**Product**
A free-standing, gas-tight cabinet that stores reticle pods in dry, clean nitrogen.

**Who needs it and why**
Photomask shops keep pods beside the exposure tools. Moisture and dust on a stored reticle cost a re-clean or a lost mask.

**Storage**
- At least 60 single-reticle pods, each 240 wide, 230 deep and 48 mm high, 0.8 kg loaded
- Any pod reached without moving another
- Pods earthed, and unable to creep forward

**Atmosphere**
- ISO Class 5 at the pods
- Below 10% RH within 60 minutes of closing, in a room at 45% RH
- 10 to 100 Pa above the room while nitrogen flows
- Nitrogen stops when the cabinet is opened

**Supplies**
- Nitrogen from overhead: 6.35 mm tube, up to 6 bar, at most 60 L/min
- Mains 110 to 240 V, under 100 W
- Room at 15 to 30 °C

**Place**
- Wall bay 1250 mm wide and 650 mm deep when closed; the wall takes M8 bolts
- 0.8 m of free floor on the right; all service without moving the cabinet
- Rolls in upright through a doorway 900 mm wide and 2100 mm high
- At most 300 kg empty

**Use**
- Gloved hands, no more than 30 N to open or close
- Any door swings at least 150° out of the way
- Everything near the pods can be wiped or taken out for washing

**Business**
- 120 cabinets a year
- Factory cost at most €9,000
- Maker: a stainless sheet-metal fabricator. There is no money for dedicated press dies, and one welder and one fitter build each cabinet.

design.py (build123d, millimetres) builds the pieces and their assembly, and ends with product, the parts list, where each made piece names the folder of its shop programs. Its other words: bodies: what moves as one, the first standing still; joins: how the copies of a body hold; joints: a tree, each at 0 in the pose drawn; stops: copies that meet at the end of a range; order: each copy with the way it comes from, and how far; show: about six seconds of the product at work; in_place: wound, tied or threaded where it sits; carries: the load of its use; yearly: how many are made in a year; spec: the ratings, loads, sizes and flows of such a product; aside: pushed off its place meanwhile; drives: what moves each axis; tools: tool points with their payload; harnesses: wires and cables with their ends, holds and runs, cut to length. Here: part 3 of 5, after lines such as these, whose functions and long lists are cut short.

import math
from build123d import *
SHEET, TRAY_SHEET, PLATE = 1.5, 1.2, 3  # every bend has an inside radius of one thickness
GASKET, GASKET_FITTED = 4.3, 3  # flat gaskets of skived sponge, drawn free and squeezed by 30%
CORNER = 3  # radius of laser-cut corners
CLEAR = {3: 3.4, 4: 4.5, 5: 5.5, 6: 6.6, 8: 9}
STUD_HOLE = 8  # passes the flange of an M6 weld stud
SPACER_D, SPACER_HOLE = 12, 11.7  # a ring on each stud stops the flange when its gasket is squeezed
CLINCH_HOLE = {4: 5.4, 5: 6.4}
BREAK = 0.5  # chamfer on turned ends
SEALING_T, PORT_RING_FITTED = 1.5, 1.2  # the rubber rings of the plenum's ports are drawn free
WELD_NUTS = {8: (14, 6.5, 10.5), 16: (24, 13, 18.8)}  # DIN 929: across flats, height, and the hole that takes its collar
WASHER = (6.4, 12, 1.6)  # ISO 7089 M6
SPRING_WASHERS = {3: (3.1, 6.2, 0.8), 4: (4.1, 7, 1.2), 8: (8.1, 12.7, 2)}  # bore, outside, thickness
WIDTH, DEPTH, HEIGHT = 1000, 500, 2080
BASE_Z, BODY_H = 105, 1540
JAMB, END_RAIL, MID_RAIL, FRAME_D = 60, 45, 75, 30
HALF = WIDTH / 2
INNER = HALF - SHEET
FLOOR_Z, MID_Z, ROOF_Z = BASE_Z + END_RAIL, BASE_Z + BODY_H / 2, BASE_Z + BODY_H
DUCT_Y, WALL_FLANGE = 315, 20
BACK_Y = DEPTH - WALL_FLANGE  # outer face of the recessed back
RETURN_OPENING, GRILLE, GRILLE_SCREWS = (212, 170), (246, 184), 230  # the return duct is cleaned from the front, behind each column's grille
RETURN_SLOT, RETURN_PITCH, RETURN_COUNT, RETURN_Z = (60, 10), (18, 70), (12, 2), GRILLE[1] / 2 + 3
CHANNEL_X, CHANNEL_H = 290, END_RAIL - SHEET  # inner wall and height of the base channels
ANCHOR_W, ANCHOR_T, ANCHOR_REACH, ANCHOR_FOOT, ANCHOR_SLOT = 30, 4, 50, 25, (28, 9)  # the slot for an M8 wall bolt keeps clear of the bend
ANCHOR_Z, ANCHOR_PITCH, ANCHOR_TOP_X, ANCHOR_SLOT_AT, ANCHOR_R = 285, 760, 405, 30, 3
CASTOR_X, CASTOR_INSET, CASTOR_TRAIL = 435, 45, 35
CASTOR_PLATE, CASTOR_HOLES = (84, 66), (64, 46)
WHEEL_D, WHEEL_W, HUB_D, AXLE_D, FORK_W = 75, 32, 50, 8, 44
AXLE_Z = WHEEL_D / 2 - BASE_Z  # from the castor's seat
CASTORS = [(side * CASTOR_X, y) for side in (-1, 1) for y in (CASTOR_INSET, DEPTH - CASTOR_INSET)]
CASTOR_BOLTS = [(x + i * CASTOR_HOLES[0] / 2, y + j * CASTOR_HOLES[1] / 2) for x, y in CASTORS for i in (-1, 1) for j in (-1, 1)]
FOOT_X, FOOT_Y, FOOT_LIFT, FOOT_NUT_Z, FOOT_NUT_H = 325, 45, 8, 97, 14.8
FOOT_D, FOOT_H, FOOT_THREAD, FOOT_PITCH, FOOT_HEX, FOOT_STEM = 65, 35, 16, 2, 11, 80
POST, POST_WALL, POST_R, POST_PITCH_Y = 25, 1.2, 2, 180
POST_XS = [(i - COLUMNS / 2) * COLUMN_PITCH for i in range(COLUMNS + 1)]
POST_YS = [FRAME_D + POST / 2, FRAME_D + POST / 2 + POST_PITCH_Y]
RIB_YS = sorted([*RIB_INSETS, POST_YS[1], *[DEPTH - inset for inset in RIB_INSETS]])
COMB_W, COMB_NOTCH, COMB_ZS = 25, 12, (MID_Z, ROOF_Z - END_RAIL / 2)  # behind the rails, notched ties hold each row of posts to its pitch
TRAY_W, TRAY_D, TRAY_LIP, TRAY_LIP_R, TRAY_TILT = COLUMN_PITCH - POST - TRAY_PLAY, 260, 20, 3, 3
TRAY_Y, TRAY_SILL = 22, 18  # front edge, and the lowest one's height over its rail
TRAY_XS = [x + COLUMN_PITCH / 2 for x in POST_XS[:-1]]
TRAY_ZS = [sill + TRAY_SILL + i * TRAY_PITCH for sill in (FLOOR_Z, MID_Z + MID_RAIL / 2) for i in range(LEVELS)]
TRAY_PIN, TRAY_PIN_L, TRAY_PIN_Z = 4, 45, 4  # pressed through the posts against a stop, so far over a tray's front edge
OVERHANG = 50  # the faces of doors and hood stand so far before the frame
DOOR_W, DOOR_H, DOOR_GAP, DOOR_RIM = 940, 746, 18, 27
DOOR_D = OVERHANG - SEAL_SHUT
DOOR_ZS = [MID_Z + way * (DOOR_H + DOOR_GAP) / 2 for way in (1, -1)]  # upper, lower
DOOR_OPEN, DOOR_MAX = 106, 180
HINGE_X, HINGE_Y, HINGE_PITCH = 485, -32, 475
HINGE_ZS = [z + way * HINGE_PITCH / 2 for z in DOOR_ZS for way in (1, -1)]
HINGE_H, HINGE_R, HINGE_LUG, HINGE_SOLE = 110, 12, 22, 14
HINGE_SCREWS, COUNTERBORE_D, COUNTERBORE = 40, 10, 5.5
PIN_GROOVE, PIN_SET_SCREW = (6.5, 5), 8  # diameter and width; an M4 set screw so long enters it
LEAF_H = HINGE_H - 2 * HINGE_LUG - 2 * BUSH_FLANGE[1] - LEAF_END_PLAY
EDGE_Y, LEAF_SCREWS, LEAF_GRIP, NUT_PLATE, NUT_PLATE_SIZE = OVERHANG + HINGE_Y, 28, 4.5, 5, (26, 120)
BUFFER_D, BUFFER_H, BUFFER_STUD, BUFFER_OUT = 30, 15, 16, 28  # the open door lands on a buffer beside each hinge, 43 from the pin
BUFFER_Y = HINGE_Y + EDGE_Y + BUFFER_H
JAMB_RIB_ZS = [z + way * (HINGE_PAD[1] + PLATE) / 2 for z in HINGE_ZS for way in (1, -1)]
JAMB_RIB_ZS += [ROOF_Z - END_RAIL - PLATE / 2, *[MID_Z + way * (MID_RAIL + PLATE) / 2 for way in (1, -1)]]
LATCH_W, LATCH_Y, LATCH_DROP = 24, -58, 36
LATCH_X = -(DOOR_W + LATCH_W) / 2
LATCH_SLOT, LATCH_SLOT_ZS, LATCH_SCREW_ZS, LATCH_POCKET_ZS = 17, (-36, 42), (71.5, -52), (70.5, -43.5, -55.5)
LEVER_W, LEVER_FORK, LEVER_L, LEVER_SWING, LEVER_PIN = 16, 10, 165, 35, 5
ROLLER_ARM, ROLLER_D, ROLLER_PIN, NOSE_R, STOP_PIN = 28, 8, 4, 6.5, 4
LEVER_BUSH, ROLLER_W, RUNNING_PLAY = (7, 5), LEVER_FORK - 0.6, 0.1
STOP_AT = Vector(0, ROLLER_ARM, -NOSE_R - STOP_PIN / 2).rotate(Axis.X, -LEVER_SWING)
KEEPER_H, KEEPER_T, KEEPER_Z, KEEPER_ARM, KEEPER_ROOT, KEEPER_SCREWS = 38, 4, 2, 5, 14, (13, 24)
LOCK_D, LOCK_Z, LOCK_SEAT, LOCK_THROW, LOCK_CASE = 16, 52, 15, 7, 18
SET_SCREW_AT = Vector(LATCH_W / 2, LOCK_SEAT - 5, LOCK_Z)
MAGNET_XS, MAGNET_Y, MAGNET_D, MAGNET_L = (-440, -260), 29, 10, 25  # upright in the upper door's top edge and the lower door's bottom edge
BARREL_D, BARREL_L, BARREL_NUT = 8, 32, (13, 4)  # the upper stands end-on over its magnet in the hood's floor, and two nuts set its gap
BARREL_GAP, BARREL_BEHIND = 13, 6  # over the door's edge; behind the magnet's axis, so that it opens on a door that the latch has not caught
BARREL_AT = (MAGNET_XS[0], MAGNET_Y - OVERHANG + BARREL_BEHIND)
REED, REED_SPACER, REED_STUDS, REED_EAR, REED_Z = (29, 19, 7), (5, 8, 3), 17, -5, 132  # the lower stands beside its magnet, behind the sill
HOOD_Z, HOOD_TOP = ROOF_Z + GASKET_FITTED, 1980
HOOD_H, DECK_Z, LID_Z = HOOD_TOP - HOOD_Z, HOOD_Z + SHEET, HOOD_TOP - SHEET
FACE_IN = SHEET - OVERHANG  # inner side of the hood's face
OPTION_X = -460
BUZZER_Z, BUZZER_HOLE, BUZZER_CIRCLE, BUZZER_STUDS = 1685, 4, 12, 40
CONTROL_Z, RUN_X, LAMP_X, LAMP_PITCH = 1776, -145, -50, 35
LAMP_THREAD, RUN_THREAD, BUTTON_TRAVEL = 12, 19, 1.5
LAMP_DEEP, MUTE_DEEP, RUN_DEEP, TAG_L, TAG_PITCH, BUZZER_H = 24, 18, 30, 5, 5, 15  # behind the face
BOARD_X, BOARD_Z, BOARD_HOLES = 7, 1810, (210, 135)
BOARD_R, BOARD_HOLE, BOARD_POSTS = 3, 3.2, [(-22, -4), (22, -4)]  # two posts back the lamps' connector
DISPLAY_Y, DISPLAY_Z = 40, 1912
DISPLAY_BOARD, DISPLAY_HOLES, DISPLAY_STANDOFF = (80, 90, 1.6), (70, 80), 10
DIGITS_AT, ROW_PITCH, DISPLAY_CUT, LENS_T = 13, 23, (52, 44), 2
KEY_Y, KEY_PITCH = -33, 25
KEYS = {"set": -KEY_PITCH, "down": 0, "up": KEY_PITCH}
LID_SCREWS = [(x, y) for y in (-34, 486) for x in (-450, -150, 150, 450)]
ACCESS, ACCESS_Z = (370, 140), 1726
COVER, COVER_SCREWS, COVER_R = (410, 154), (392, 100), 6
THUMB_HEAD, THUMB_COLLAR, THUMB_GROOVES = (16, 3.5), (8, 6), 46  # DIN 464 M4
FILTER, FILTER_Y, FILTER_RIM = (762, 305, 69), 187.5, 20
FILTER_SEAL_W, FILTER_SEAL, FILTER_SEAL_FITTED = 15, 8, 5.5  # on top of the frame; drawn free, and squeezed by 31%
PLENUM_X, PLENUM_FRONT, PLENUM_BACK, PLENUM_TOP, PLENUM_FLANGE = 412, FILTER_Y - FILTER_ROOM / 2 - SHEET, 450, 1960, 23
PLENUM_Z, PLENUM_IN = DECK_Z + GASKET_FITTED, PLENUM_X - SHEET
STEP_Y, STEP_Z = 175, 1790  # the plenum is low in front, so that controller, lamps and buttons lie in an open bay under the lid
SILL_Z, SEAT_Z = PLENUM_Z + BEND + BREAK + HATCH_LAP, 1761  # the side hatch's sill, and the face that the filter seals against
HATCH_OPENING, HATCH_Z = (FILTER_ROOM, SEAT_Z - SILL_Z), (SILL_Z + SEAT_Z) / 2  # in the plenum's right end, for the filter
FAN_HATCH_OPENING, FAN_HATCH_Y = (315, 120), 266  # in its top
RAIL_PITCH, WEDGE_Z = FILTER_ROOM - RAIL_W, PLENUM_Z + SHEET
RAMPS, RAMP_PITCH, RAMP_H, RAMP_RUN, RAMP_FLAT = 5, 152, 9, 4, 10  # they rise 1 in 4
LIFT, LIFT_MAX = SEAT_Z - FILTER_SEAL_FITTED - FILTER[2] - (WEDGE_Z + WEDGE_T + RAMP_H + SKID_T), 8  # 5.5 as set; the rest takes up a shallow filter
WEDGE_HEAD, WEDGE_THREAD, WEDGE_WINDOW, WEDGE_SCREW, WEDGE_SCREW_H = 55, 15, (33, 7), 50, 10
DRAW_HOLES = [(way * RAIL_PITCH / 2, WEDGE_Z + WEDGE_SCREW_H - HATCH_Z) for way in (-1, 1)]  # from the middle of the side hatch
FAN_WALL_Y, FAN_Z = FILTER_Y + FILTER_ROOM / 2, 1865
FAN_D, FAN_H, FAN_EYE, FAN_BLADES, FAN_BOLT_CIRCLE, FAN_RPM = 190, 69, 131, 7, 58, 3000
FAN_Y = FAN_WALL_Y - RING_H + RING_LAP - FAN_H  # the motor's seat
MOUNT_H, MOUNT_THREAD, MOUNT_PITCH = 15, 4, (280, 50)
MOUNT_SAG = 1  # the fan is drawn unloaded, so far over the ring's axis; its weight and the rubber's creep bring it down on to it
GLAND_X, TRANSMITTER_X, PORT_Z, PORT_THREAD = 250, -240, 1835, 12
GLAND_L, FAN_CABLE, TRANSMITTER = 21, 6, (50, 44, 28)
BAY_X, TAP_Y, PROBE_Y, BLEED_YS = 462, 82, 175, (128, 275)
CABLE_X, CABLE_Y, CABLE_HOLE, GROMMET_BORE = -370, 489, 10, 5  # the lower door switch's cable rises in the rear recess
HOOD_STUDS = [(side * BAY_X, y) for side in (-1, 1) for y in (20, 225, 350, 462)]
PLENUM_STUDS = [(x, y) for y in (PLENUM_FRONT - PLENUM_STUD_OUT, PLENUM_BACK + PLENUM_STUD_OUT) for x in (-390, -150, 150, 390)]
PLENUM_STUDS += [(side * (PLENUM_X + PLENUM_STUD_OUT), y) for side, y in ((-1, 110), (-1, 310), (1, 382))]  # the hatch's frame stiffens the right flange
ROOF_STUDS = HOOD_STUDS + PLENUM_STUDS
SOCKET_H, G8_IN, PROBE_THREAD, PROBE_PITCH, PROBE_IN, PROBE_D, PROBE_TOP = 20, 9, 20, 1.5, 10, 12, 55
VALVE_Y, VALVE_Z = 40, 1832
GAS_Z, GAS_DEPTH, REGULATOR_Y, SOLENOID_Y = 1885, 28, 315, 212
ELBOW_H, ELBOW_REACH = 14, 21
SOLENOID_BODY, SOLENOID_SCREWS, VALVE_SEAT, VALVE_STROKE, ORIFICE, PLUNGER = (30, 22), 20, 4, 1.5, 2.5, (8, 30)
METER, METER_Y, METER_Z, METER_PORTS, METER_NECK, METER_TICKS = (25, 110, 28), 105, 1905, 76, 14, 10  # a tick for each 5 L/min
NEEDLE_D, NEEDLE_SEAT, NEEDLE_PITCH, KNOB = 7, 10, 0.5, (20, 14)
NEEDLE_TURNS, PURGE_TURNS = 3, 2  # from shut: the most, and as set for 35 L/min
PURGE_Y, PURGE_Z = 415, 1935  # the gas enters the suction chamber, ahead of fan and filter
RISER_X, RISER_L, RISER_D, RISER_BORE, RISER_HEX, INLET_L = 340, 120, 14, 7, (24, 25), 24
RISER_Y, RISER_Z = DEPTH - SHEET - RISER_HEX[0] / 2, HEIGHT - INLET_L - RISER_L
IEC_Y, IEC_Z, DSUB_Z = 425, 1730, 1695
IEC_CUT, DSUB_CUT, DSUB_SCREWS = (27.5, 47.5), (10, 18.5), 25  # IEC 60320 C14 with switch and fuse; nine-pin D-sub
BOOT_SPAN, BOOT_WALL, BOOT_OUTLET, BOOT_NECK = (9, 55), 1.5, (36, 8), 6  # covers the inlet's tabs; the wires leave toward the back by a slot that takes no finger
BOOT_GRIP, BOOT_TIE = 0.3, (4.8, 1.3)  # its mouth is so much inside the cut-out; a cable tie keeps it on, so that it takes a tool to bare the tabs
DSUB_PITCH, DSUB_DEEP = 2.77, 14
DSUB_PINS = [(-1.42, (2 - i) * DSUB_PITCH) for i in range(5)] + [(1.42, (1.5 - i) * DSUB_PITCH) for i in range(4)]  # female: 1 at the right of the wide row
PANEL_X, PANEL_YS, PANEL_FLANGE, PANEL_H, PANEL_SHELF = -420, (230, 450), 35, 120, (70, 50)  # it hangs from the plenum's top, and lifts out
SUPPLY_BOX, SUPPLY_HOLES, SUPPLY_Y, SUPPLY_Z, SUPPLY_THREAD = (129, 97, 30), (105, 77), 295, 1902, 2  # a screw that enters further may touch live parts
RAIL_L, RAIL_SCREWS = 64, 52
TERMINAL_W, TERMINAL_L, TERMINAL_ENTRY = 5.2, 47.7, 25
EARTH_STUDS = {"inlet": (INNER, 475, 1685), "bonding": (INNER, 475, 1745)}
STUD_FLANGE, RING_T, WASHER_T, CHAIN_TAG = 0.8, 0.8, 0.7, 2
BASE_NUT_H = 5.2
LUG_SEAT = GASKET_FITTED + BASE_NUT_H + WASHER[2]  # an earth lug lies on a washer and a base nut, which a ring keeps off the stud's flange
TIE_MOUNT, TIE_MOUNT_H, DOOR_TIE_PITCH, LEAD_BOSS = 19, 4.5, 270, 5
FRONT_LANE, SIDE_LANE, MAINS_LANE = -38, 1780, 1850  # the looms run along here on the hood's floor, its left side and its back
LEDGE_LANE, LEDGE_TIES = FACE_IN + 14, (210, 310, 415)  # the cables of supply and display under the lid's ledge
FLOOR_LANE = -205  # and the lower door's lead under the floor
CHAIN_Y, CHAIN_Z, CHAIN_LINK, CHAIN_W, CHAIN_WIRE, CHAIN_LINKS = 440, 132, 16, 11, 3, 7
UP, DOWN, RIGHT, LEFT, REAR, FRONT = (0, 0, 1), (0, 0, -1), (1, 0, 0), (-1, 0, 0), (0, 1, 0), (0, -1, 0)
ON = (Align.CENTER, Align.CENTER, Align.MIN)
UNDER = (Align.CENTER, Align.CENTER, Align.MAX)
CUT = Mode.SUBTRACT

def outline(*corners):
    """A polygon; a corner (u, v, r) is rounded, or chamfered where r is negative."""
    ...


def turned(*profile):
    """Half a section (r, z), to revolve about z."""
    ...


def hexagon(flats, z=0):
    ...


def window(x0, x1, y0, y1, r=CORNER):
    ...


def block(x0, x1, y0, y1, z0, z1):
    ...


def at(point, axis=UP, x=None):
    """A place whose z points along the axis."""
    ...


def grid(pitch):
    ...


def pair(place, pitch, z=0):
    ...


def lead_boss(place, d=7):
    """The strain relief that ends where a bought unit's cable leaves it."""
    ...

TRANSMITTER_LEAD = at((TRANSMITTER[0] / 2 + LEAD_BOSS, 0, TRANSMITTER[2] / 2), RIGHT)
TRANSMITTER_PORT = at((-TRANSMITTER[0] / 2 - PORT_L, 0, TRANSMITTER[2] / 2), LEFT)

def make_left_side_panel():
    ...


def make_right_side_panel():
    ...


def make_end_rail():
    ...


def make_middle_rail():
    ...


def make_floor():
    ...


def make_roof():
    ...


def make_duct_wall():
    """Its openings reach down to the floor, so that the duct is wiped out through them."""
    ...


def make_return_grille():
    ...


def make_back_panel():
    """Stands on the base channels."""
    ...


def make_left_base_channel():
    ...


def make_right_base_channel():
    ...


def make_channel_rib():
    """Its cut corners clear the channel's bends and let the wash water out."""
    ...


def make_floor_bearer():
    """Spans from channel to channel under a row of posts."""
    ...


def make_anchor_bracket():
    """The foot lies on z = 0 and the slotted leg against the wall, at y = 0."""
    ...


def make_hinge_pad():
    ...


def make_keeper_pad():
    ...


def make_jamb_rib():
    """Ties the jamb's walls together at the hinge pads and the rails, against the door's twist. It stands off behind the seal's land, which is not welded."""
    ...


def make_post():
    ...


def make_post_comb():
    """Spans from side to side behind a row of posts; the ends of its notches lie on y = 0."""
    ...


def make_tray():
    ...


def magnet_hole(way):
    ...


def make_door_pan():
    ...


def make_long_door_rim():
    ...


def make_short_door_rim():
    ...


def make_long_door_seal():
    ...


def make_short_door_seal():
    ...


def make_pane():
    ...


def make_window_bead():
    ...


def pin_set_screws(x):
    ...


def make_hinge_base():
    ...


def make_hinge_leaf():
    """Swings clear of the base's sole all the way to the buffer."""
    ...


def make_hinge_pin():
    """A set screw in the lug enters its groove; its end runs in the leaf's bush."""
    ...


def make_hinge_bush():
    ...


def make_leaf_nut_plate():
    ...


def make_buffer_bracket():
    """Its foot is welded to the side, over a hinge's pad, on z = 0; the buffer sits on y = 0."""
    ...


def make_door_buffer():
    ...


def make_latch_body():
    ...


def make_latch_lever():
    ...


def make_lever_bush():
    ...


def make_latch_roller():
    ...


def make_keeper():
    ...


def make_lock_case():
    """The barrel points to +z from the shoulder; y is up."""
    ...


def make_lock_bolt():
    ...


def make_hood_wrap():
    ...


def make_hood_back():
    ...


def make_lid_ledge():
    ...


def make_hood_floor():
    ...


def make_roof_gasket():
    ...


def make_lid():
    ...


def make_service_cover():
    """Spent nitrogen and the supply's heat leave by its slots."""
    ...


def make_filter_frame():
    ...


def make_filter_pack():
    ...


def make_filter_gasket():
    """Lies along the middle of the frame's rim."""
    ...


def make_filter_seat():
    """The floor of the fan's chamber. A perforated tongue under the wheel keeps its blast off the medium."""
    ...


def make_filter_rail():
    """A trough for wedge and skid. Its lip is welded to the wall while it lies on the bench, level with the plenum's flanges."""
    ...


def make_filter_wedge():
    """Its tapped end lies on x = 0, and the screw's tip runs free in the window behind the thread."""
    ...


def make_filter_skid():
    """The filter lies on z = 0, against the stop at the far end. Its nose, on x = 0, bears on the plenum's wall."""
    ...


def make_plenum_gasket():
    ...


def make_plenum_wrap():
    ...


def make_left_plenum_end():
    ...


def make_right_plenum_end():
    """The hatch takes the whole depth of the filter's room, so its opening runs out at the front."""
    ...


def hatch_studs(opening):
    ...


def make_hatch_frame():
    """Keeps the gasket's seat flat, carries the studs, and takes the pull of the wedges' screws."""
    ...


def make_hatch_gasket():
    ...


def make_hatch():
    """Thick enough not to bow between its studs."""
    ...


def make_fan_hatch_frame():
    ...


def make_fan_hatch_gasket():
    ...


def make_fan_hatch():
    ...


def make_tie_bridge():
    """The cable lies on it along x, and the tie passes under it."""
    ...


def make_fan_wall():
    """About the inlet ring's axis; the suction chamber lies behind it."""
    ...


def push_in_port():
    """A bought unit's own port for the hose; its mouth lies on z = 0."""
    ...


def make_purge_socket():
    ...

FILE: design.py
def make_inlet_boot():
    """Is pushed over the inlet's body, which it grips."""
    (mouth, end), (high, wide) = BOOT_SPAN, BOOT_OUTLET
    w, h = (side / 2 - BOOT_GRIP for side in IEC_CUT)
    outlet = Plane((w, 0, 2 * BOOT_WALL + wide / 2 - end), REAR, RIGHT)
    with BuildPart() as boot:
        extrude(Plane.XY.offset(-mouth) * window(-w - BOOT_WALL, w + BOOT_WALL, -h - BOOT_WALL, h + BOOT_WALL, 2 + BOOT_WALL), amount=mouth - end)
        fillet(boot.edges().group_by(Axis.Z)[0], 1)
        extrude(Plane.XY.offset(-mouth) * window(-w, w, -h, h, 2), amount=mouth - end + BOOT_WALL, mode=CUT)
        for wall, mode in ((BOOT_WALL, Mode.ADD), (0, CUT)):
            with BuildSketch(outlet):
                SlotOverall(high + 2 * wall, wide + 2 * wall)
            extrude(amount=BOOT_NECK, mode=mode)
    return boot.part


def make_boot_tie():
    """Drawn tight, a little into the boot."""
    wide, thick = BOOT_TIE
    w, h = (side / 2 + BOOT_WALL - 2 * BOOT_GRIP for side in IEC_CUT)
    with BuildPart() as band:
        with BuildSketch():
            add(window(-w - thick, w + thick, -h - thick, h + thick, CORNER + thick))
            add(window(-wide / 2, wide / 2, h, h + wide, 1))  # head
            add(window(-w, w, -h, h), mode=CUT)
        extrude(amount=-wide)
    return band.part


def make_data_socket():
    with BuildPart() as socket:
        extrude(window(-6.3, 6.3, -15.4, 15.4, 1), amount=-6)
        extrude(outline((-4, -8.4, 2), (4, -7, 2), (4, 7, 2), (-4, 8.4, 2)), amount=6)
        Box(9, 18, DSUB_DEEP - 3, align=UNDER)
        with Locations(*DSUB_PINS):
            Cylinder(0.7, DSUB_DEEP, align=UNDER)  # solder cups
            Cylinder(0.55, 6, align=ON, mode=CUT)
        with GridLocations(0, DSUB_SCREWS, 1, 2):
            Hole(3 / 2)
    return socket.part


def make_terminal_rail():
    """EN 60715 top hat, 35 x 7.5."""
    half = [(13.5, 0), (13.5, 6.5), (17.5, 6.5), (17.5, 7.5), (12.5, 7.5), (12.5, 1)]
    with BuildPart() as rail:
        extrude(Plane.YZ * outline(*half, *[(-u, v) for u, v in half[::-1]]), amount=RAIL_L / 2, both=True)
        with GridLocations(RAIL_SCREWS, 0, 2, 1):
            Hole(CLEAR[4] / 2)
    return rail.part


def rail_block(*front):
    """A block whose lips take the rail's flanges."""
    half = [(17.6, 7.5), (17.6, 6.4), (16.9, 6.4), (17.6, 2), (TERMINAL_L / 2, 2), *front]
    with BuildPart(mode=Mode.PRIVATE) as body:
        extrude(Plane.YZ * outline(*half, *[(-u, v) for u, v in half[::-1]]), amount=TERMINAL_W / 2, both=True)
    return body.part


def make_terminal():
    with BuildPart() as terminal:
        add(rail_block((TERMINAL_L / 2, 39), (16.7, 39), (16.7, 49.5)))
        with Locations((0, 0, TERMINAL_ENTRY)), GridLocations(0, TERMINAL_L, 1, 2):
            Box(3, 16, 8, mode=CUT)
        with Locations((0, 0, 49.5)), GridLocations(0, 26, 1, 2):
            Hole(2, 12)  # screw wells
    return terminal.part


def make_end_stop():
    return rail_block((TERMINAL_L / 2, 29), (18, 35))


def panel_part(thread, deep, *head):
    """A lamp or button for a round hole; the head lies on z = 0."""
    with BuildPart() as part:
        revolve(turned((0, -deep), (thread / 2, -deep), (thread / 2, 0), *head), Axis.Z)
        with Locations((0, 0, -deep)), GridLocations(TAG_PITCH, 0, 2, 1):
            Box(0.5, 2.8, TAG_L, align=UNDER)  # solder tags
    return part.part


def make_lamp():
    return panel_part(LAMP_THREAD, LAMP_DEEP, (8, 0), (8, 1.5), (6, 2), (4, 3.5, 3), (0, 3.5))


def make_amber_lamp():
    return panel_part(LAMP_THREAD, LAMP_DEEP, (8, 0), (8, 4), (7, 4), (6.5, 17, 4), (0, 17))


def button_body(thread, head, deep):
    cap, floor = thread / 2 - 2, -1 - BUTTON_TRAVEL
    return panel_part(thread, deep, (head / 2, 0), (head / 2, 1.5, 1), (cap + 0.1, 1.5), (cap + 0.1, floor), (0, floor))


def button_cap(thread):
    with BuildPart() as cap:
        revolve(turned((0, -1), (thread / 2 - 2, -1), (thread / 2 - 2, 2, 0.5), (0, 2)), Axis.Z)
    return cap.part


def make_fan_cable_gland():
    with BuildPart() as gland:
        extrude(hexagon(15), amount=5)
        revolve(turned((0, -8), (PORT_THREAD / 2, -8), (PORT_THREAD / 2, 5), (7, 5), (7, GLAND_L, 3), (0, GLAND_L)), Axis.Z)
        extrude(hexagon(15, 9), amount=7)
        Hole(FAN_CABLE / 2)
    return gland.part


def make_humidity_probe():
    with BuildPart() as probe:
        revolve(turned((0, -100), (PROBE_D / 2, -100, 2), (PROBE_D / 2, -PROBE_IN), (PROBE_THREAD / 2, -PROBE_IN), (PROBE_THREAD / 2, 45, 2), (6, 45), (6, PROBE_TOP), (0, PROBE_TOP)), Axis.Z)
        extrude(hexagon(24), amount=10)
        with Locations((0, 0, PROBE_TOP)):  # IEC 61076-2-101 M12, four pins
            Hole(4.2, 9)
            with PolarLocations(2.5, 4, 45):
                Cylinder(0.5, 9, align=UNDER)
    return probe.part


def make_pressure_transmitter():
    """Its nose takes the pressure over the filter, and its port that under it."""
    with BuildPart() as transmitter:
        with BuildSketch():
            RectangleRounded(*TRANSMITTER[:2], 4)
        extrude(amount=TRANSMITTER[2])
        Cylinder(PORT_THREAD / 2, 10, align=UNDER)
        Hole(2, 10)
        add(TRANSMITTER_PORT * push_in_port())
        add(lead_boss(TRANSMITTER_LEAD))
    return transmitter.part


def make_buzzer():
    with BuildPart() as buzzer:
        with BuildSketch():
            SlotCenterToCenter(BUZZER_STUDS, 10)
        extrude(amount=2.5)
        Cylinder(15, BUZZER_H, align=ON)
        Hole(9, 2)
        with GridLocations(BUZZER_STUDS, 0, 2, 1):
            Hole(CLEAR[3] / 2)
            Hole(2.5, 1)
    return buzzer.part


def make_upper_door_switch():
    """The reed lies along the axis, behind the end on z = 0."""
    with BuildPart() as switch:
        revolve(turned((0, 0), (BARREL_D / 2, 0, -BREAK), (BARREL_D / 2, BARREL_L), (0, BARREL_L)), Axis.Z)
    return switch.part


def make_lower_door_switch():
    with BuildPart() as switch:
        Box(*REED, align=ON)
        add(block(-REED[0], REED[0], -REED[1], 0.5, 3, REED[2]), mode=CUT)
        with Locations((0, REED_EAR)), GridLocations(REED_STUDS, 0, 2, 1):
            Hole(CLEAR[3] / 2)
            Hole(2.5, 1)
    return switch.part


def door_plug(deep):
    """Snaps into a hole in the door's edge."""
    r = MAGNET_D / 2
    with BuildPart() as plug:
        revolve(turned((0, 1), (r + 1.5, 1, 0.8), (r + 1.5, 0), (r - 0.1, 0), (r - 0.1, -SHEET), (r + 0.3, -SHEET), (r - 0.5, -5), (r - 0.5, -deep), (0, -deep)), Axis.Z)
    return plug.part


def make_grommet():
    """Its cone is pushed through the sheet from below."""
    hole, bore = CABLE_HOLE / 2, GROMMET_BORE / 2
    with BuildPart() as grommet:
        revolve(turned((bore, -2), (hole + 2, -2, 1), (hole + 2, 0), (hole, 0), (hole, SHEET), (hole + 1, SHEET), (hole - 1, SHEET + 4), (bore, SHEET + 4)), Axis.Z)
    return grommet.part


def make_tie_mount():
    """The loom runs along x, and the tie passes under the bridge."""
    with BuildPart() as mount:
        with BuildSketch():
            RectangleRounded(TIE_MOUNT, TIE_MOUNT, 1.5)
        extrude(amount=1.8)
        Box(9, 6, TIE_MOUNT_H, align=ON)
        add(block(-2, 2, -3, 3, 1.8, 3.3), mode=CUT)
    return mount.part


def make_earth_chain():
    """Hangs from a tag on z = 0, toward -y; its last link trails on the floor."""
    r, low, out = CHAIN_WIRE / 2, CHAIN_W / 2 - CHAIN_Z, 6
    hanging = [Plane((0, low + r + CHAIN_LINK / 2 + i * (CHAIN_LINK + 0.2), out), REAR, UP if i % 2 else RIGHT) for i in range(CHAIN_LINKS)]
    with BuildPart() as chain:
        with BuildSketch():
            with Locations((0, -7)):
                SlotOverall(30, 14, rotation=90)
            Circle(STUD_HOLE / 2, mode=CUT)
        extrude(amount=CHAIN_TAG)
        for link in [*hanging, Plane((r - CHAIN_LINK / 2, low, out))]:  # links lie one in another
            with BuildSketch(link):
                SlotOverall(CHAIN_LINK + 2 * CHAIN_WIRE, CHAIN_W)
                SlotOverall(CHAIN_LINK, CHAIN_W - 2 * CHAIN_WIRE, mode=CUT)
            extrude(amount=r, both=True)
    return chain.part


# ================================================================ castors and feet
def make_castor_plate():
    with BuildPart() as plate:
        with BuildSketch():
            RectangleRounded(*CASTOR_PLATE, 8)
            with Locations(*grid(CASTOR_HOLES)):
                Circle(CLEAR[8] / 2, mode=CUT)
        extrude(amount=-PLATE)
        revolve(turned((0, -PLATE), (22, -PLATE), (28, -8), (28, -13.9), (6, -13.9), (6, -24.1), (10, -24.1), (8, -27), (0, -27)), Axis.Z)  # ball race and king pin
    return plate.part


def make_castor_fork():
    axle = (0, -CASTOR_TRAIL, AXLE_Z)
    with BuildPart() as fork:
        extrude(Plane.YZ * outline((20, -14), (20, -52, 16), (-CASTOR_TRAIL + 4, AXLE_Z - 13, 10), (-CASTOR_TRAIL - 12, AXLE_Z - 5, 10), (-CASTOR_TRAIL, -14, 4)), amount=FORK_W / 2, both=True)
        add(block(PLATE - FORK_W / 2, FORK_W / 2 - PLATE, -60, 20 - PLATE, -BASE_Z, -14 - PLATE), mode=CUT)
        revolve(turned((0, -14), (30, -14, 3), (30, -24, 3), (0, -24)), Axis.Z)
        Hole(6.1, 25)
        with Locations(at(axle, RIGHT)):
            Cylinder(AXLE_D / 2, FORK_W + 12)
        for way in (LEFT, RIGHT):
            extrude(at(axle, way) * hexagon(13, FORK_W / 2), amount=4.5)
    return fork.part


def make_castor_hub():
    side = [(AXLE_D / 2 + 0.1, FORK_W / 2 - PLATE - 0.2), (9, FORK_W / 2 - PLATE - 0.2), (HUB_D / 2, WHEEL_W / 2 - 1)]
    with BuildPart() as hub:
        revolve(turned(*side, *[(r, -z) for r, z in side[::-1]]), Axis.Z)
    return hub.part


def make_castor_tyre():
    with BuildPart() as tyre:
        revolve(turned((HUB_D / 2, -WHEEL_W / 2), (WHEEL_D / 2, -WHEEL_W / 2, 11), (WHEEL_D / 2, WHEEL_W / 2, 11), (HUB_D / 2, WHEEL_W / 2)), Axis.Z)
    return tyre.part


def make_foot_pad():
    with BuildPart() as pad:
        revolve(turned((0, 0), (FOOT_D / 2, 0, 3), (FOOT_D / 2, 13, 8), (22, 25, 4), (22, FOOT_H, 4), (6, FOOT_H), (6, 15), (0, 15)), Axis.Z)
    return pad.part


def make_foot_stem():
    with BuildPart() as stem:
        extrude(hexagon(22, FOOT_H), amount=FOOT_HEX)
        top = FOOT_H + FOOT_HEX + FOOT_STEM
        revolve(turned((0, 15), (6, 15), (6, FOOT_H), (FOOT_THREAD / 2, FOOT_H), (FOOT_THREAD / 2, top), (0, top)), Axis.Z)
    return stem.part


# ================================================================ fasteners
def button_screw(d, length):
    """ISO 7380."""
    with BuildPart() as screw:
        with BuildSketch(Plane.XZ):
            with BuildLine():
                Polyline((0.4 * d, 0.55 * d), (0, 0.55 * d), (0, -length), (d / 2, -length), (d / 2, 0), (0.95 * d, 0), (0.95 * d, 0.1 * d))
                RadiusArc((0.4 * d, 0.55 * d), (0.95 * d, 0.1 * d), d)
            make_face()
        revolve(axis=Axis.Z)
        extrude(hexagon(d / 2 + 0.5, 0.55 * d), amount=-0.35 * d, mode=CUT)
    return screw.part


def cap_screw(length):
    """ISO 4762 M5."""
    with BuildPart() as screw:
        Cylinder(8.5 / 2, 5, align=ON)
        Cylinder(5 / 2, length, align=UNDER)
        extrude(hexagon(4, 5), amount=-2.5, mode=CUT)
    return screw.part


def hex_bolt(d, length, flats, high):
    """ISO 4017."""
    with BuildPart() as bolt:
        extrude(hexagon(flats), amount=high)
        Cylinder(d / 2, length, align=UNDER)
    return bolt.part


def make_grille_screw():
    (head, thick), (collar, high) = THUMB_HEAD, THUMB_COLLAR
    with BuildPart() as screw:
        revolve(turned((0, -8), (4 / 2, -8), (4 / 2, 0), (collar / 2, 0), (collar / 2, high), (head / 2, high, -BREAK), (head / 2, high + thick, -BREAK), (0, high + thick)), Axis.Z)
        with Locations((0, 0, high)), PolarLocations(head / 2, THUMB_GROOVES):
            Box(0.6, 0.6, thick, rotation=(0, 0, 45), align=ON, mode=CUT)
    return screw.part


def set_screw(length):
    """ISO 4026 M4."""
    with BuildPart() as screw:
        Cylinder(4 / 2, length, align=UNDER)
        extrude(hexagon(2), amount=-1.5, mode=CUT)
    return screw.part


def nut(d, flats, high, flange=0):
    with BuildPart() as body:
        extrude(hexagon(flats), amount=high)
        if flange:
            Cylinder(flange / 2, 1.1, align=ON)
        Hole(d / 2)
    return body.part

def weld_nut(d):
    """Its collar centres it in the sheet's hole."""
    flats, high, hole = WELD_NUTS[d]
    with BuildPart() as body:
        extrude(hexagon(flats), amount=high)
        Cylinder((hole - RUNNING_PLAY) / 2, 1.2, align=UNDER)
        Hole(d / 2)
    return body.part


def make_earth_washer():
    """DIN 6797 A 6.4, as flattened."""
    with BuildPart() as washer:
        with BuildSketch():
            Circle(11 / 2)
            Circle(6.4 / 2, mode=CUT)
            with PolarLocations(11 / 2, 8):
                Rectangle(2, 1.8, mode=CUT)
        extrude(amount=WASHER_T)
    return washer.part


def flat_ring(bore, outside, t):
    with BuildPart() as ring:
        Cylinder(outside / 2, t, align=ON)
        Hole(bore / 2)
    return ring.part


def sealing_ring(thread, outside, t):
    return flat_ring(thread + 0.2, outside, t)


def spring_washer(d):
    """Split, and drawn pressed flat."""
    bore, outside, t = SPRING_WASHERS[d]
    with BuildPart() as washer:
        add(flat_ring(bore, outside, t))
        with Locations(Location((outside / 2, 0, t / 2), (30, 0, 0))):
            Box(outside / 2, 0.3, 4 * t, mode=CUT)
    return washer.part


def clinch_nut(d, outside):
    with BuildPart() as body:
        Cylinder(outside / 2, 2, align=ON)
        Cylinder(CLINCH_HOLE[d] / 2, 0.9, align=UNDER)
        Hole(d / 2)
    return body.part


def weld_stud(d, length):
    """ISO 13918 PT."""
    with BuildPart() as stud:
        Cylinder(d / 2 + 0.75, STUD_FLANGE, align=ON)
        Cylinder(d / 2, length, align=ON)
    return stud.part


def dowel(d, length):
    """ISO 2338, or ISO 8740 without its grooves."""
    with BuildPart() as pin:
        Cylinder(d / 2, length, align=ON)
        chamfer(pin.edges().filter_by(GeomType.CIRCLE), d / 10)
    return pin.part


# ================================================================ places
SWING = Pos(HINGE_X, HINGE_Y) * Rot(0, 0, DOOR_OPEN) * Pos(-HINGE_X, -HINGE_Y)
DOORS = [SWING * Pos(0, -OVERHANG, z) for z in DOOR_ZS]
HINGES = [Pos(HINGE_X, HINGE_Y, z) for z in HINGE_ZS]
KEEPERS = [Pos(LATCH_X, LATCH_Y, z - LATCH_DROP) for z in DOOR_ZS]
LATCHES = [SWING * place for place in KEEPERS]
ROLLERS = [place * at((0, ROLLER_ARM, 0), RIGHT) for place in LATCHES]
LOCKS = [place * at((0, LOCK_SEAT, LOCK_Z), FRONT) for place in LATCHES]
KEEPER_SEATS = [place * at((0, -LATCH_Y, KEEPER_Z), FRONT) for place in KEEPERS]
LONG_EDGES = [door * at((0, DOOR_D, way[0] * DOOR_H / 2), REAR, way) for door in DOORS for way in (RIGHT, LEFT)]
SHORT_EDGES = [door * at((-way[2] * DOOR_W / 2, DOOR_D, 0), REAR, way) for door in DOORS for way in (UP, DOWN)]
LEAF_SEATS = [SWING * at((DOOR_W / 2, HINGE_Y, z), RIGHT) for z in HINGE_ZS]
LATCH_SEATS = [door * at((-DOOR_W / 2, EDGE_Y, z - LATCH_DROP), LEFT) for door in DOORS for z in LATCH_SCREW_ZS]
WHEELS = [at((x, y - CASTOR_TRAIL, WHEEL_D / 2), RIGHT) for x, y in CASTORS]
CASTOR_SEATS = [at((*p, BASE_Z - PLATE), DOWN) for p in CASTOR_BOLTS]
FEET = [Pos(side * FOOT_X, FOOT_Y) for side in (-1, 1)]
BUFFERS = [at((HALF + BUFFER_OUT, BUFFER_Y, z), FRONT) for z in HINGE_ZS]
GRILLES = [at((x, DUCT_Y, FLOOR_Z + RETURN_Z), FRONT) for x in TRAY_XS]
GRILLE_SEATS = [seat for grille in GRILLES for seat in pair(grille, GRILLE_SCREWS)]
HATCHES = [at((PLENUM_X + PLATE, FILTER_Y, HATCH_Z), RIGHT), at((0, FAN_HATCH_Y, PLENUM_TOP + PLATE))]
HATCH_SEATS = [hatch * Pos(p) for hatch, opening in zip(HATCHES, (HATCH_OPENING, FAN_HATCH_OPENING)) for p in hatch_studs(opening)]
FILTER_PLACE = Pos(0, FILTER_Y, SEAT_Z - FILTER_SEAL_FITTED - FILTER[2])
RAIL_YS = [FILTER_Y + y for y, _ in DRAW_HOLES]
DRAW_SEATS = [HATCHES[0] * Pos(p) for p in DRAW_HOLES]
CHAIN = at((CHANNEL_X, CHAIN_Y, CHAIN_Z), LEFT, FRONT)
BLEEDS = [Pos(-BAY_X, y, ROOF_Z) for y in BLEED_YS]
FAN = at((0, FAN_Y, FAN_Z + MOUNT_SAG), REAR)
RING = at((0, FAN_WALL_Y, FAN_Z), FRONT)
MOUNTS = [at((x, FAN_WALL_Y, FAN_Z + MOUNT_SAG + z), FRONT) for x, z in grid(MOUNT_PITCH)]
MOUNT_SEATS = [mount * Pos(0, 0, MOUNT_H + PLATE) for mount in MOUNTS]
MOTOR_SEATS = [FAN * Rot(0, 0, 90 * i) * at((FAN_BOLT_CIRCLE / 2, 0, -PLATE), DOWN) for i in range(4)]
BRIDGE = at((90, STEP_Y + SHEET, FAN_Z), REAR)
COVER_SEAT = at((HALF, FILTER_Y, ACCESS_Z), RIGHT)
PORTS = [at((x, STEP_Y, PORT_Z), FRONT) for x in (GLAND_X, TRANSMITTER_X)]
VALVE = at((INNER, VALVE_Y, VALVE_Z), RIGHT, FRONT)
REGULATOR, SOLENOID = (at((INNER, y, GAS_Z), RIGHT) for y in (REGULATOR_Y, SOLENOID_Y))
PLUNGER_SEAT = SOLENOID * at((0, VALVE_SEAT, -GAS_DEPTH), REAR)
FLOW = at((HALF, METER_Y, METER_Z), RIGHT)
METER_NECKS = [FLOW * Pos(0, way * METER_PORTS / 2) for way in (-1, 1)]
NEEDLE = METER_NECKS[0] * Pos(0, 0, PURGE_TURNS * NEEDLE_PITCH)
RISER = Pos(RISER_X, RISER_Y, RISER_Z)
PURGE, TAP = at((PLENUM_X, PURGE_Y, PURGE_Z), RIGHT, FRONT), Pos(-BAY_X, TAP_Y, ROOF_Z)
PROBE_SEAT = Pos(-BAY_X, PROBE_Y, ROOF_Z + SOCKET_H)
PROBE = PROBE_SEAT * Pos(0, 0, SEALING_T)
GLAND, PRESSURE = (port * Pos(0, 0, PORT_RING_FITTED) for port in PORTS)
FITTINGS = [RISER * at((0, 0, 0), DOWN), TAP * Pos(0, 0, SOCKET_H)]
ELBOWS = [*[neck * at((0, 0, ELBOW_H - GAS_DEPTH - SHEET), DOWN) for neck in METER_NECKS], PURGE * Pos(0, 0, SOCKET_H)]
MAINS = at((HALF, IEC_Y, IEC_Z), RIGHT)
DATA = at((INNER, KEY_Y, DSUB_Z), RIGHT)
POWER = at((PANEL_X, SUPPLY_Y, SUPPLY_Z), LEFT)
RAIL = Pos(PANEL_X - PANEL_SHELF[0] / 2, PANEL_YS[1] - PANEL_SHELF[1] / 2, PLENUM_TOP - PANEL_H + SHEET)
EARTHS = [at(point, LEFT) for point in EARTH_STUDS.values()]
EARTH_SEATS = [CHAIN * Pos(0, 0, CHAIN_TAG), *[stud * Pos(0, 0, LUG_SEAT + RING_T) for stud in EARTHS]]
BUZZER = at((OPTION_X, FACE_IN, BUZZER_Z), REAR)
UPPER_SWITCH = Pos(*BARREL_AT, DOOR_ZS[0] + DOOR_H / 2 + BARREL_GAP)
LOWER_SWITCH = at((MAGNET_XS[1], SHEET + REED_SPACER[2], REED_Z), REAR, UP)
SWITCH_STUDS = pair(LOWER_SWITCH * Pos(0, REED_EAR), REED_STUDS, -REED_SPACER[2])
STANDOFFS = [at((BOARD_X - x, FACE_IN, BOARD_Z + z), REAR) for x, z in grid(BOARD_HOLES) + BOARD_POSTS]
LENS = at((INNER - LENS_T, DISPLAY_Y, DISPLAY_Z), RIGHT)
DISPLAY_POSTS = [LENS * at((*p, 0), DOWN) for p in grid(DISPLAY_HOLES)]
KEY_SEATS = {name: at((HALF, KEY_Y, CONTROL_Z + z), RIGHT) for name, z in KEYS.items()}
FAR_SIDE = Pos(0, 0, -SHEET) * Rot(180, 0, 0)  # from one face of a sheet to the other
SUPPLY_SEATS = [POWER * Pos(p) * FAR_SIDE for p in grid(SUPPLY_HOLES)]


def under_ledge(x):
    return "Lid ledge-1", at((x, LEDGE_LANE, LID_Z - SHEET), DOWN)


def under_floor(host, y, drop=0):
    return host, at((FLOOR_LANE, y, FLOOR_Z - SHEET - drop), DOWN, REAR)


def on_step(x, y):
    return "Plenum wrap-1", at((x, y, STEP_Z), UP, REAR)


# The tie mounts of each loom, in turn, with the pieces that carry them. The looms keep clear of the knock-outs and of the filter's way out.
ROUTES = {
    "mains": [("Hood back-1", at((440, DEPTH - SHEET, MAINS_LANE - 35), FRONT, UP)), *[("Hood back-1", at((x, DEPTH - SHEET, MAINS_LANE), FRONT)) for x in (360, 120, -120, -360)]],
    "supply": [*[("Hood wrap-1", at((-INNER, y, 1925), RIGHT)) for y in (370, 210, 50)], *[under_ledge(-x) for x in LEDGE_TIES[::-1]]],
    "sensor": [*[("Hood floor-1", at((x, FRONT_LANE, DECK_Z))) for x in (-205, -305, -400)], *[("Hood wrap-1", at((-INNER, y, SIDE_LANE), RIGHT)) for y in (50, 210, 370)],
               ("Hood back-1", at((-455, DEPTH - SHEET, SIDE_LANE), FRONT))],
    "door": [*[mount for i, y in enumerate(POST_YS, 1) for mount in (under_floor(f"Floor bearer-{i}", y, POST), under_floor("Floor-1", y + POST_PITCH_Y / 2))],
             under_floor("Floor-1", 450), ("Back panel-1", at((-320, BACK_Y, 164), REAR)),
             *[("Back panel-1", at((CABLE_X, BACK_Y, 230 + DOOR_TIE_PITCH * i), REAR, UP)) for i in range(6)], ("Hood back-1", at((CABLE_X, DEPTH - SHEET, 1720), FRONT, UP))],
    "data": [("Hood floor-1", at((x, FRONT_LANE, DECK_Z))) for x in (220, 380)],
    "valve": [on_step(310, 70), ("Plenum wrap-1", at((380, STEP_Y, 1915), FRONT))],
    "pressure": [on_step(-160, 70)],
    "fan": [on_step(GLAND_X, 70)],
    "gas in": [("Right plenum end-1", at((PLENUM_X, y, VALVE_Z), RIGHT)) for y in (PLENUM_BACK - 15, 200)],  # the first holds the hose off the wrap's cut edge
    "gas on": [("Hood wrap-1", at((INNER, SOLENOID_Y, VALVE_Z), LEFT))],
    "display": [under_ledge(x) for x in LEDGE_TIES],
}
TIES = [(route, host, place) for route, mounts in ROUTES.items() for host, place in mounts]


def control(x):
    return at((x, -OVERHANG, CONTROL_Z), FRONT)


def on_rail(widths):
    return RAIL * Pos(widths * TERMINAL_W, 0)


def on_washers(d, seats):
    return [seat * Pos(0, 0, SPRING_WASHERS[d][2]) for seat in seats]


def each(piece, places):
    return [place * piece for place in places]


if __name__ == "__main__":
    flange_nut, small_nut, spacer = nut(6, 10, 6, 14.2), nut(3, 5.5, 2.4), flat_ring(STUD_HOLE, SPACER_D, GASKET_FITTED)
    lamp, terminal, hose_socket = make_lamp(), make_terminal(), make_purge_socket()
    assembly = Compound(children=[
        Pos(0, 0, FLOOR_Z) * make_floor(),  # Floor-1
        Pos(-HALF, 0, MID_Z) * make_left_side_panel(),  # Left side panel-1
        Pos(HALF, 0, MID_Z) * make_right_side_panel(),  # Right side panel-1
        *each(make_end_rail(), [Pos(0, 0, ROOF_Z - END_RAIL), Pos(0, 0, FLOOR_Z) * Rot(0, 180, 0)]),  # End rail
        Pos(0, 0, MID_Z) * make_middle_rail(),  # Middle rail-1
        Pos(0, 0, ROOF_Z) * make_roof(),  # Roof-1
        Pos(0, DUCT_Y, FLOOR_Z) * make_duct_wall(),  # Duct wall-1
        *each(clinch_nut(4, 7.9), [seat * FAR_SIDE for seat in GRILLE_SEATS]),  # Grille nut
        *each(make_return_grille(), GRILLES),  # Return grille
        *each(make_grille_screw(), [seat * Pos(0, 0, SHEET) for seat in GRILLE_SEATS]),  # Grille screw
        Pos(0, BACK_Y, FLOOR_Z - SHEET) * make_back_panel(),  # Back panel-1
        Pos(0, 0, BASE_Z) * make_left_base_channel(),  # Left base channel-1
        Pos(0, 0, BASE_Z) * make_right_base_channel(),  # Right base channel-1
        *each(make_channel_rib(), [at((side * (CHANNEL_X + INNER) / 2, y, BASE_Z), FRONT) for side in (-1, 1) for y in RIB_YS]),  # Channel rib
        *each(make_floor_bearer(), [at((-CHANNEL_X, y, FLOOR_Z - SHEET - POST / 2), RIGHT, FRONT) for y in POST_YS]),  # Floor bearer
        *each(weld_nut(8), [Pos(x, y, BASE_Z + PLATE) for x, y in CASTOR_BOLTS]),  # Castor weld nut
        *each(weld_nut(FOOT_THREAD), [foot * Pos(0, 0, BASE_Z + PLATE) for foot in FEET]),  # Foot weld nut
        *each(make_anchor_bracket(), [Pos(side * HALF, DEPTH, ANCHOR_Z + i * ANCHOR_PITCH) * Rot(0, side * 90, 0) for i in range(3) for side in (-1, 1)]
              + [Pos(side * ANCHOR_TOP_X, DEPTH, LID_Z) for side in (-1, 1)]),  # Anchor bracket
        *each(make_hinge_pad(), [at((HINGE_X, SHEET, z), FRONT) for z in HINGE_ZS]),  # Hinge pad
        *each(make_jamb_rib(), [Pos(INNER, SHEET, z) for z in JAMB_RIB_ZS]),  # Jamb rib
        *each(make_keeper_pad(), [seat * Pos(0, 0, -SHEET) for seat in KEEPER_SEATS]),  # Keeper pad
        *each(make_buffer_bracket(), [Pos(HALF, BUFFER_Y, z) * Rot(0, 90, 0) for z in HINGE_ZS]),  # Buffer bracket
        *each(weld_stud(6, 16), [Pos(*p, ROOF_Z) for p in ROOF_STUDS]),  # Roof stud

        *each(make_post(), [Pos(x, y, FLOOR_Z) for y in POST_YS for x in POST_XS]),  # Post
        *each(make_post_comb(), [Pos(0, y + POST / 2, z) for y in POST_YS for z in COMB_ZS]),  # Post comb
        *each(dowel(TRAY_PIN, TRAY_PIN_L), [at((x - TRAY_PIN_L / 2, y, z + TRAY_PIN_Z), RIGHT) for y in POST_YS for x in POST_XS for z in TRAY_ZS]),  # Tray pin
        *each(make_tray(), [Pos(x, TRAY_Y, z) * Rot(-TRAY_TILT, 0, 0) for z in TRAY_ZS for x in TRAY_XS]),  # Tray

        *each(make_castor_plate(), [Pos(*p, BASE_Z) for p in CASTORS]),  # Castor plate
        *each(make_castor_fork(), [Pos(*p, BASE_Z) for p in CASTORS]),  # Castor fork
        *each(make_castor_hub(), WHEELS),  # Castor hub
        *each(make_castor_tyre(), WHEELS),  # Castor tyre
        *each(spring_washer(8), CASTOR_SEATS),  # Castor washer
        *each(hex_bolt(8, 16, 13, 5.3), on_washers(8, CASTOR_SEATS)),  # Castor bolt
        *each(make_foot_pad(), [foot * Pos(0, 0, FOOT_LIFT) for foot in FEET]),  # Foot pad
        *each(make_foot_stem(), [foot * Pos(0, 0, FOOT_LIFT) for foot in FEET]),  # Foot stem
        *each(nut(FOOT_THREAD, 24, FOOT_NUT_H), [foot * at((0, 0, FOOT_NUT_Z), DOWN) for foot in FEET]),  # Foot lock nut
        CHAIN * make_earth_chain(),  # Earth chain-1
        *each(weld_stud(6, 20), [CHAIN, *EARTHS]),  # Earth stud
        *each(spacer, EARTHS),  # Earth spacer
        *each(nut(6, 10, BASE_NUT_H), [stud * Pos(0, 0, GASKET_FITTED) for stud in EARTHS]),  # Earth base nut
        *each(flat_ring(*WASHER), [stud * Pos(0, 0, GASKET_FITTED + BASE_NUT_H) for stud in EARTHS]),  # Earth base washer
        *each(make_earth_washer(), EARTH_SEATS),  # Earth washer
        *each(flange_nut, [seat * Pos(0, 0, WASHER_T) for seat in EARTH_SEATS]),  # Earth nut

        *each(make_hinge_base(), HINGES),  # Hinge base
        *each(cap_screw(20), [at((HINGE_X, COUNTERBORE - HINGE_SOLE, z + way * HINGE_SCREWS / 2), FRONT) for z in HINGE_ZS for way in (1, -1)]),  # Hinge screw
        *each(make_hinge_pin(), [hinge * at((0, 0, way[2] * HINGE_H / 2), way) for hinge in HINGES for way in (UP, DOWN)]),  # Hinge pin
        *each(set_screw(PIN_SET_SCREW), [hinge * place for hinge in HINGES for place in pin_set_screws(PIN_GROOVE[0] / 2 + PIN_SET_SCREW)]),  # Pin set screw
        *each(make_door_buffer(), BUFFERS),  # Door buffer
        *each(nut(8, 13, 9.2), [place * at((0, 0, -ANCHOR_T), DOWN) for place in BUFFERS]),  # Buffer nut
        *each(make_hinge_leaf(), [SWING * hinge for hinge in HINGES]),  # Hinge leaf
        *each(make_hinge_bush(), [hinge * at((0, 0, way[2] * LEAF_H / 2), way) for hinge in HINGES for way in (UP, DOWN)]),  # Hinge bush
        *each(make_leaf_nut_plate(), [seat * FAR_SIDE for seat in LEAF_SEATS]),  # Leaf nut plate
        *each(cap_screw(12), [seat * Pos(0, way * LEAF_SCREWS / 2, LEAF_GRIP) for seat in LEAF_SEATS for way in (-1, 1)]),  # Leaf screw
        *each(make_door_pan(), DOORS),  # Door pan
        *each(make_long_door_rim(), LONG_EDGES),  # Long door rim
        *each(make_short_door_rim(), SHORT_EDGES),  # Short door rim
        *each(make_long_door_seal(), LONG_EDGES),  # Long door seal
        *each(make_short_door_seal(), SHORT_EDGES),  # Short door seal
        *each(make_window_bead(), DOORS),  # Window bead
        *each(make_pane(), DOORS),  # Pane
        *each(door_plug(MAGNET_L), [door * magnet_hole(way) for door, way in zip(DOORS, (UP, DOWN))]),  # Door magnet
        *each(door_plug(6), [door * magnet_hole(way) for door, way in zip(DOORS, (DOWN, UP))]),  # Door plug
        *each(make_keeper(), KEEPERS),  # Keeper
        *each(button_screw(4, 12), [seat * Pos(*p, KEEPER_T) for seat in KEEPER_SEATS for p in grid(KEEPER_SCREWS)]),  # Keeper screw
        *each(make_latch_body(), LATCHES),  # Latch body
        *each(cap_screw(25), [seat * Pos(0, 0, LATCH_W - COUNTERBORE) for seat in LATCH_SEATS]),  # Latch screw
        *each(clinch_nut(5, 8.7), [seat * FAR_SIDE for seat in LATCH_SEATS]),  # Latch nut
        *each(make_latch_lever(), LATCHES),  # Latch lever
        *each(make_lever_bush(), [latch * at((way[0] * LEVER_W / 2, 0, 0), way) for latch in LATCHES for way in (LEFT, RIGHT)]),  # Lever bush
        *each(dowel(LEVER_PIN, LATCH_W), [latch * at((-LATCH_W / 2, 0, 0), RIGHT) for latch in LATCHES]),  # Lever pin
        *each(dowel(STOP_PIN, LATCH_W), [latch * at(STOP_AT - (LATCH_W / 2, 0, 0), RIGHT) for latch in LATCHES]),  # Stop pin
        *each(make_latch_roller(), ROLLERS),  # Latch roller
        *each(dowel(ROLLER_PIN, LEVER_W), [latch * at((-LEVER_W / 2, ROLLER_ARM, 0), RIGHT) for latch in LATCHES]),  # Roller pin
        *each(make_lock_case(), LOCKS),  # Lock case
        *each(make_lock_bolt(), LOCKS),  # Lock bolt
        *each(set_screw(4), [latch * at(SET_SCREW_AT - (0.05, 0, 0), RIGHT) for latch in LATCHES]),  # Lock set screw

        Pos(0, 0, ROOF_Z) * make_roof_gasket(),  # Roof gasket-1
        *each(spacer, [Pos(*p, ROOF_Z) for p in ROOF_STUDS]),  # Roof spacer
        Pos(0, 0, HOOD_Z) * make_hood_floor(),  # Hood floor-1
        Pos(0, 0, HOOD_Z) * make_hood_wrap(),  # Hood wrap-1
        Pos(0, DEPTH, HOOD_Z) * make_hood_back(),  # Hood back-1
        Pos(0, FACE_IN, LID_Z) * make_lid_ledge(),  # Lid ledge-1
        *each(flange_nut, [Pos(*p, DECK_Z) for p in HOOD_STUDS]),  # Hood nut
        Pos(0, 0, HOOD_TOP) * make_lid(),  # Lid-1
        *each(clinch_nut(4, 7.9), [Pos(*p, LID_Z) * FAR_SIDE for p in LID_SCREWS]),  # Lid nut
        *each(button_screw(4, 8), [Pos(*p, HOOD_TOP) for p in LID_SCREWS]),  # Lid screw
        COVER_SEAT * make_service_cover(),  # Service cover-1
        *each(clinch_nut(4, 7.9), [COVER_SEAT * Pos(p) * FAR_SIDE for p in grid(COVER_SCREWS)]),  # Cover nut
        *each(button_screw(4, 8), [COVER_SEAT * Pos(*p, SHEET) for p in grid(COVER_SCREWS)]),  # Cover screw

        FILTER_PLACE * Pos(0, 0, FILTER[2]) * make_filter_gasket(),  # Filter gasket-1
        FILTER_PLACE * make_filter_frame(),  # Filter frame-1
        FILTER_PLACE * make_filter_pack(),  # Filter pack-1
        Pos(0, FILTER_Y, SEAT_Z) * make_filter_seat(),  # Filter seat-1
        *each(make_filter_rail(), [at((0, y, PLENUM_Z), UP, way) for y, way in zip(RAIL_YS, (RIGHT, LEFT))]),  # Filter rail
        *each(make_filter_wedge(), [Pos(PLENUM_IN - (LIFT_MAX - LIFT) * RAMP_RUN, y, WEDGE_Z) for y in RAIL_YS]),  # Filter wedge
        *each(make_filter_skid(), [Pos(PLENUM_IN, y, FILTER_PLACE.position.Z) for y in RAIL_YS]),  # Filter skid
        *each(flat_ring(*WASHER), DRAW_SEATS),  # Wedge washer
        *each(hex_bolt(6, WEDGE_SCREW, 10, 4), [seat * Pos(0, 0, WASHER[2]) for seat in DRAW_SEATS]),  # Wedge screw
        Pos(0, 0, DECK_Z) * make_plenum_gasket(),  # Plenum gasket-1
        *each(spacer, [Pos(*p, DECK_Z) for p in PLENUM_STUDS]),  # Plenum spacer
        Pos(0, 0, PLENUM_Z) * make_plenum_wrap(),  # Plenum wrap-1
        Pos(-PLENUM_X, 0, PLENUM_Z) * make_left_plenum_end(),  # Left plenum end-1
        Pos(PLENUM_X, 0, PLENUM_Z) * make_right_plenum_end(),  # Right plenum end-1
        *each(flange_nut, [Pos(*p, PLENUM_Z + SHEET) for p in PLENUM_STUDS]),  # Plenum nut
        HATCHES[0] * Pos(0, 0, -PLATE) * make_hatch_frame(),  # Hatch frame-1
        HATCHES[1] * Pos(0, 0, -PLATE) * make_fan_hatch_frame(),  # Fan hatch frame-1
        *each(weld_stud(6, 12), HATCH_SEATS),  # Hatch stud
        HATCHES[0] * make_hatch_gasket(),  # Hatch gasket-1
        HATCHES[1] * make_fan_hatch_gasket(),  # Fan hatch gasket-1
        *each(spacer, HATCH_SEATS),  # Hatch spacer
        HATCHES[0] * Pos(0, 0, GASKET_FITTED) * make_hatch(),  # Hatch-1
        HATCHES[1] * Pos(0, 0, GASKET_FITTED) * make_fan_hatch(),  # Fan hatch-1
        *each(flange_nut, [seat * Pos(0, 0, GASKET_FITTED + PLATE) for seat in HATCH_SEATS]),  # Hatch nut
        BRIDGE * make_tie_bridge(),  # Tie bridge-1
        Pos(0, FAN_WALL_Y, FAN_Z) * make_fan_wall(),  # Fan wall-1
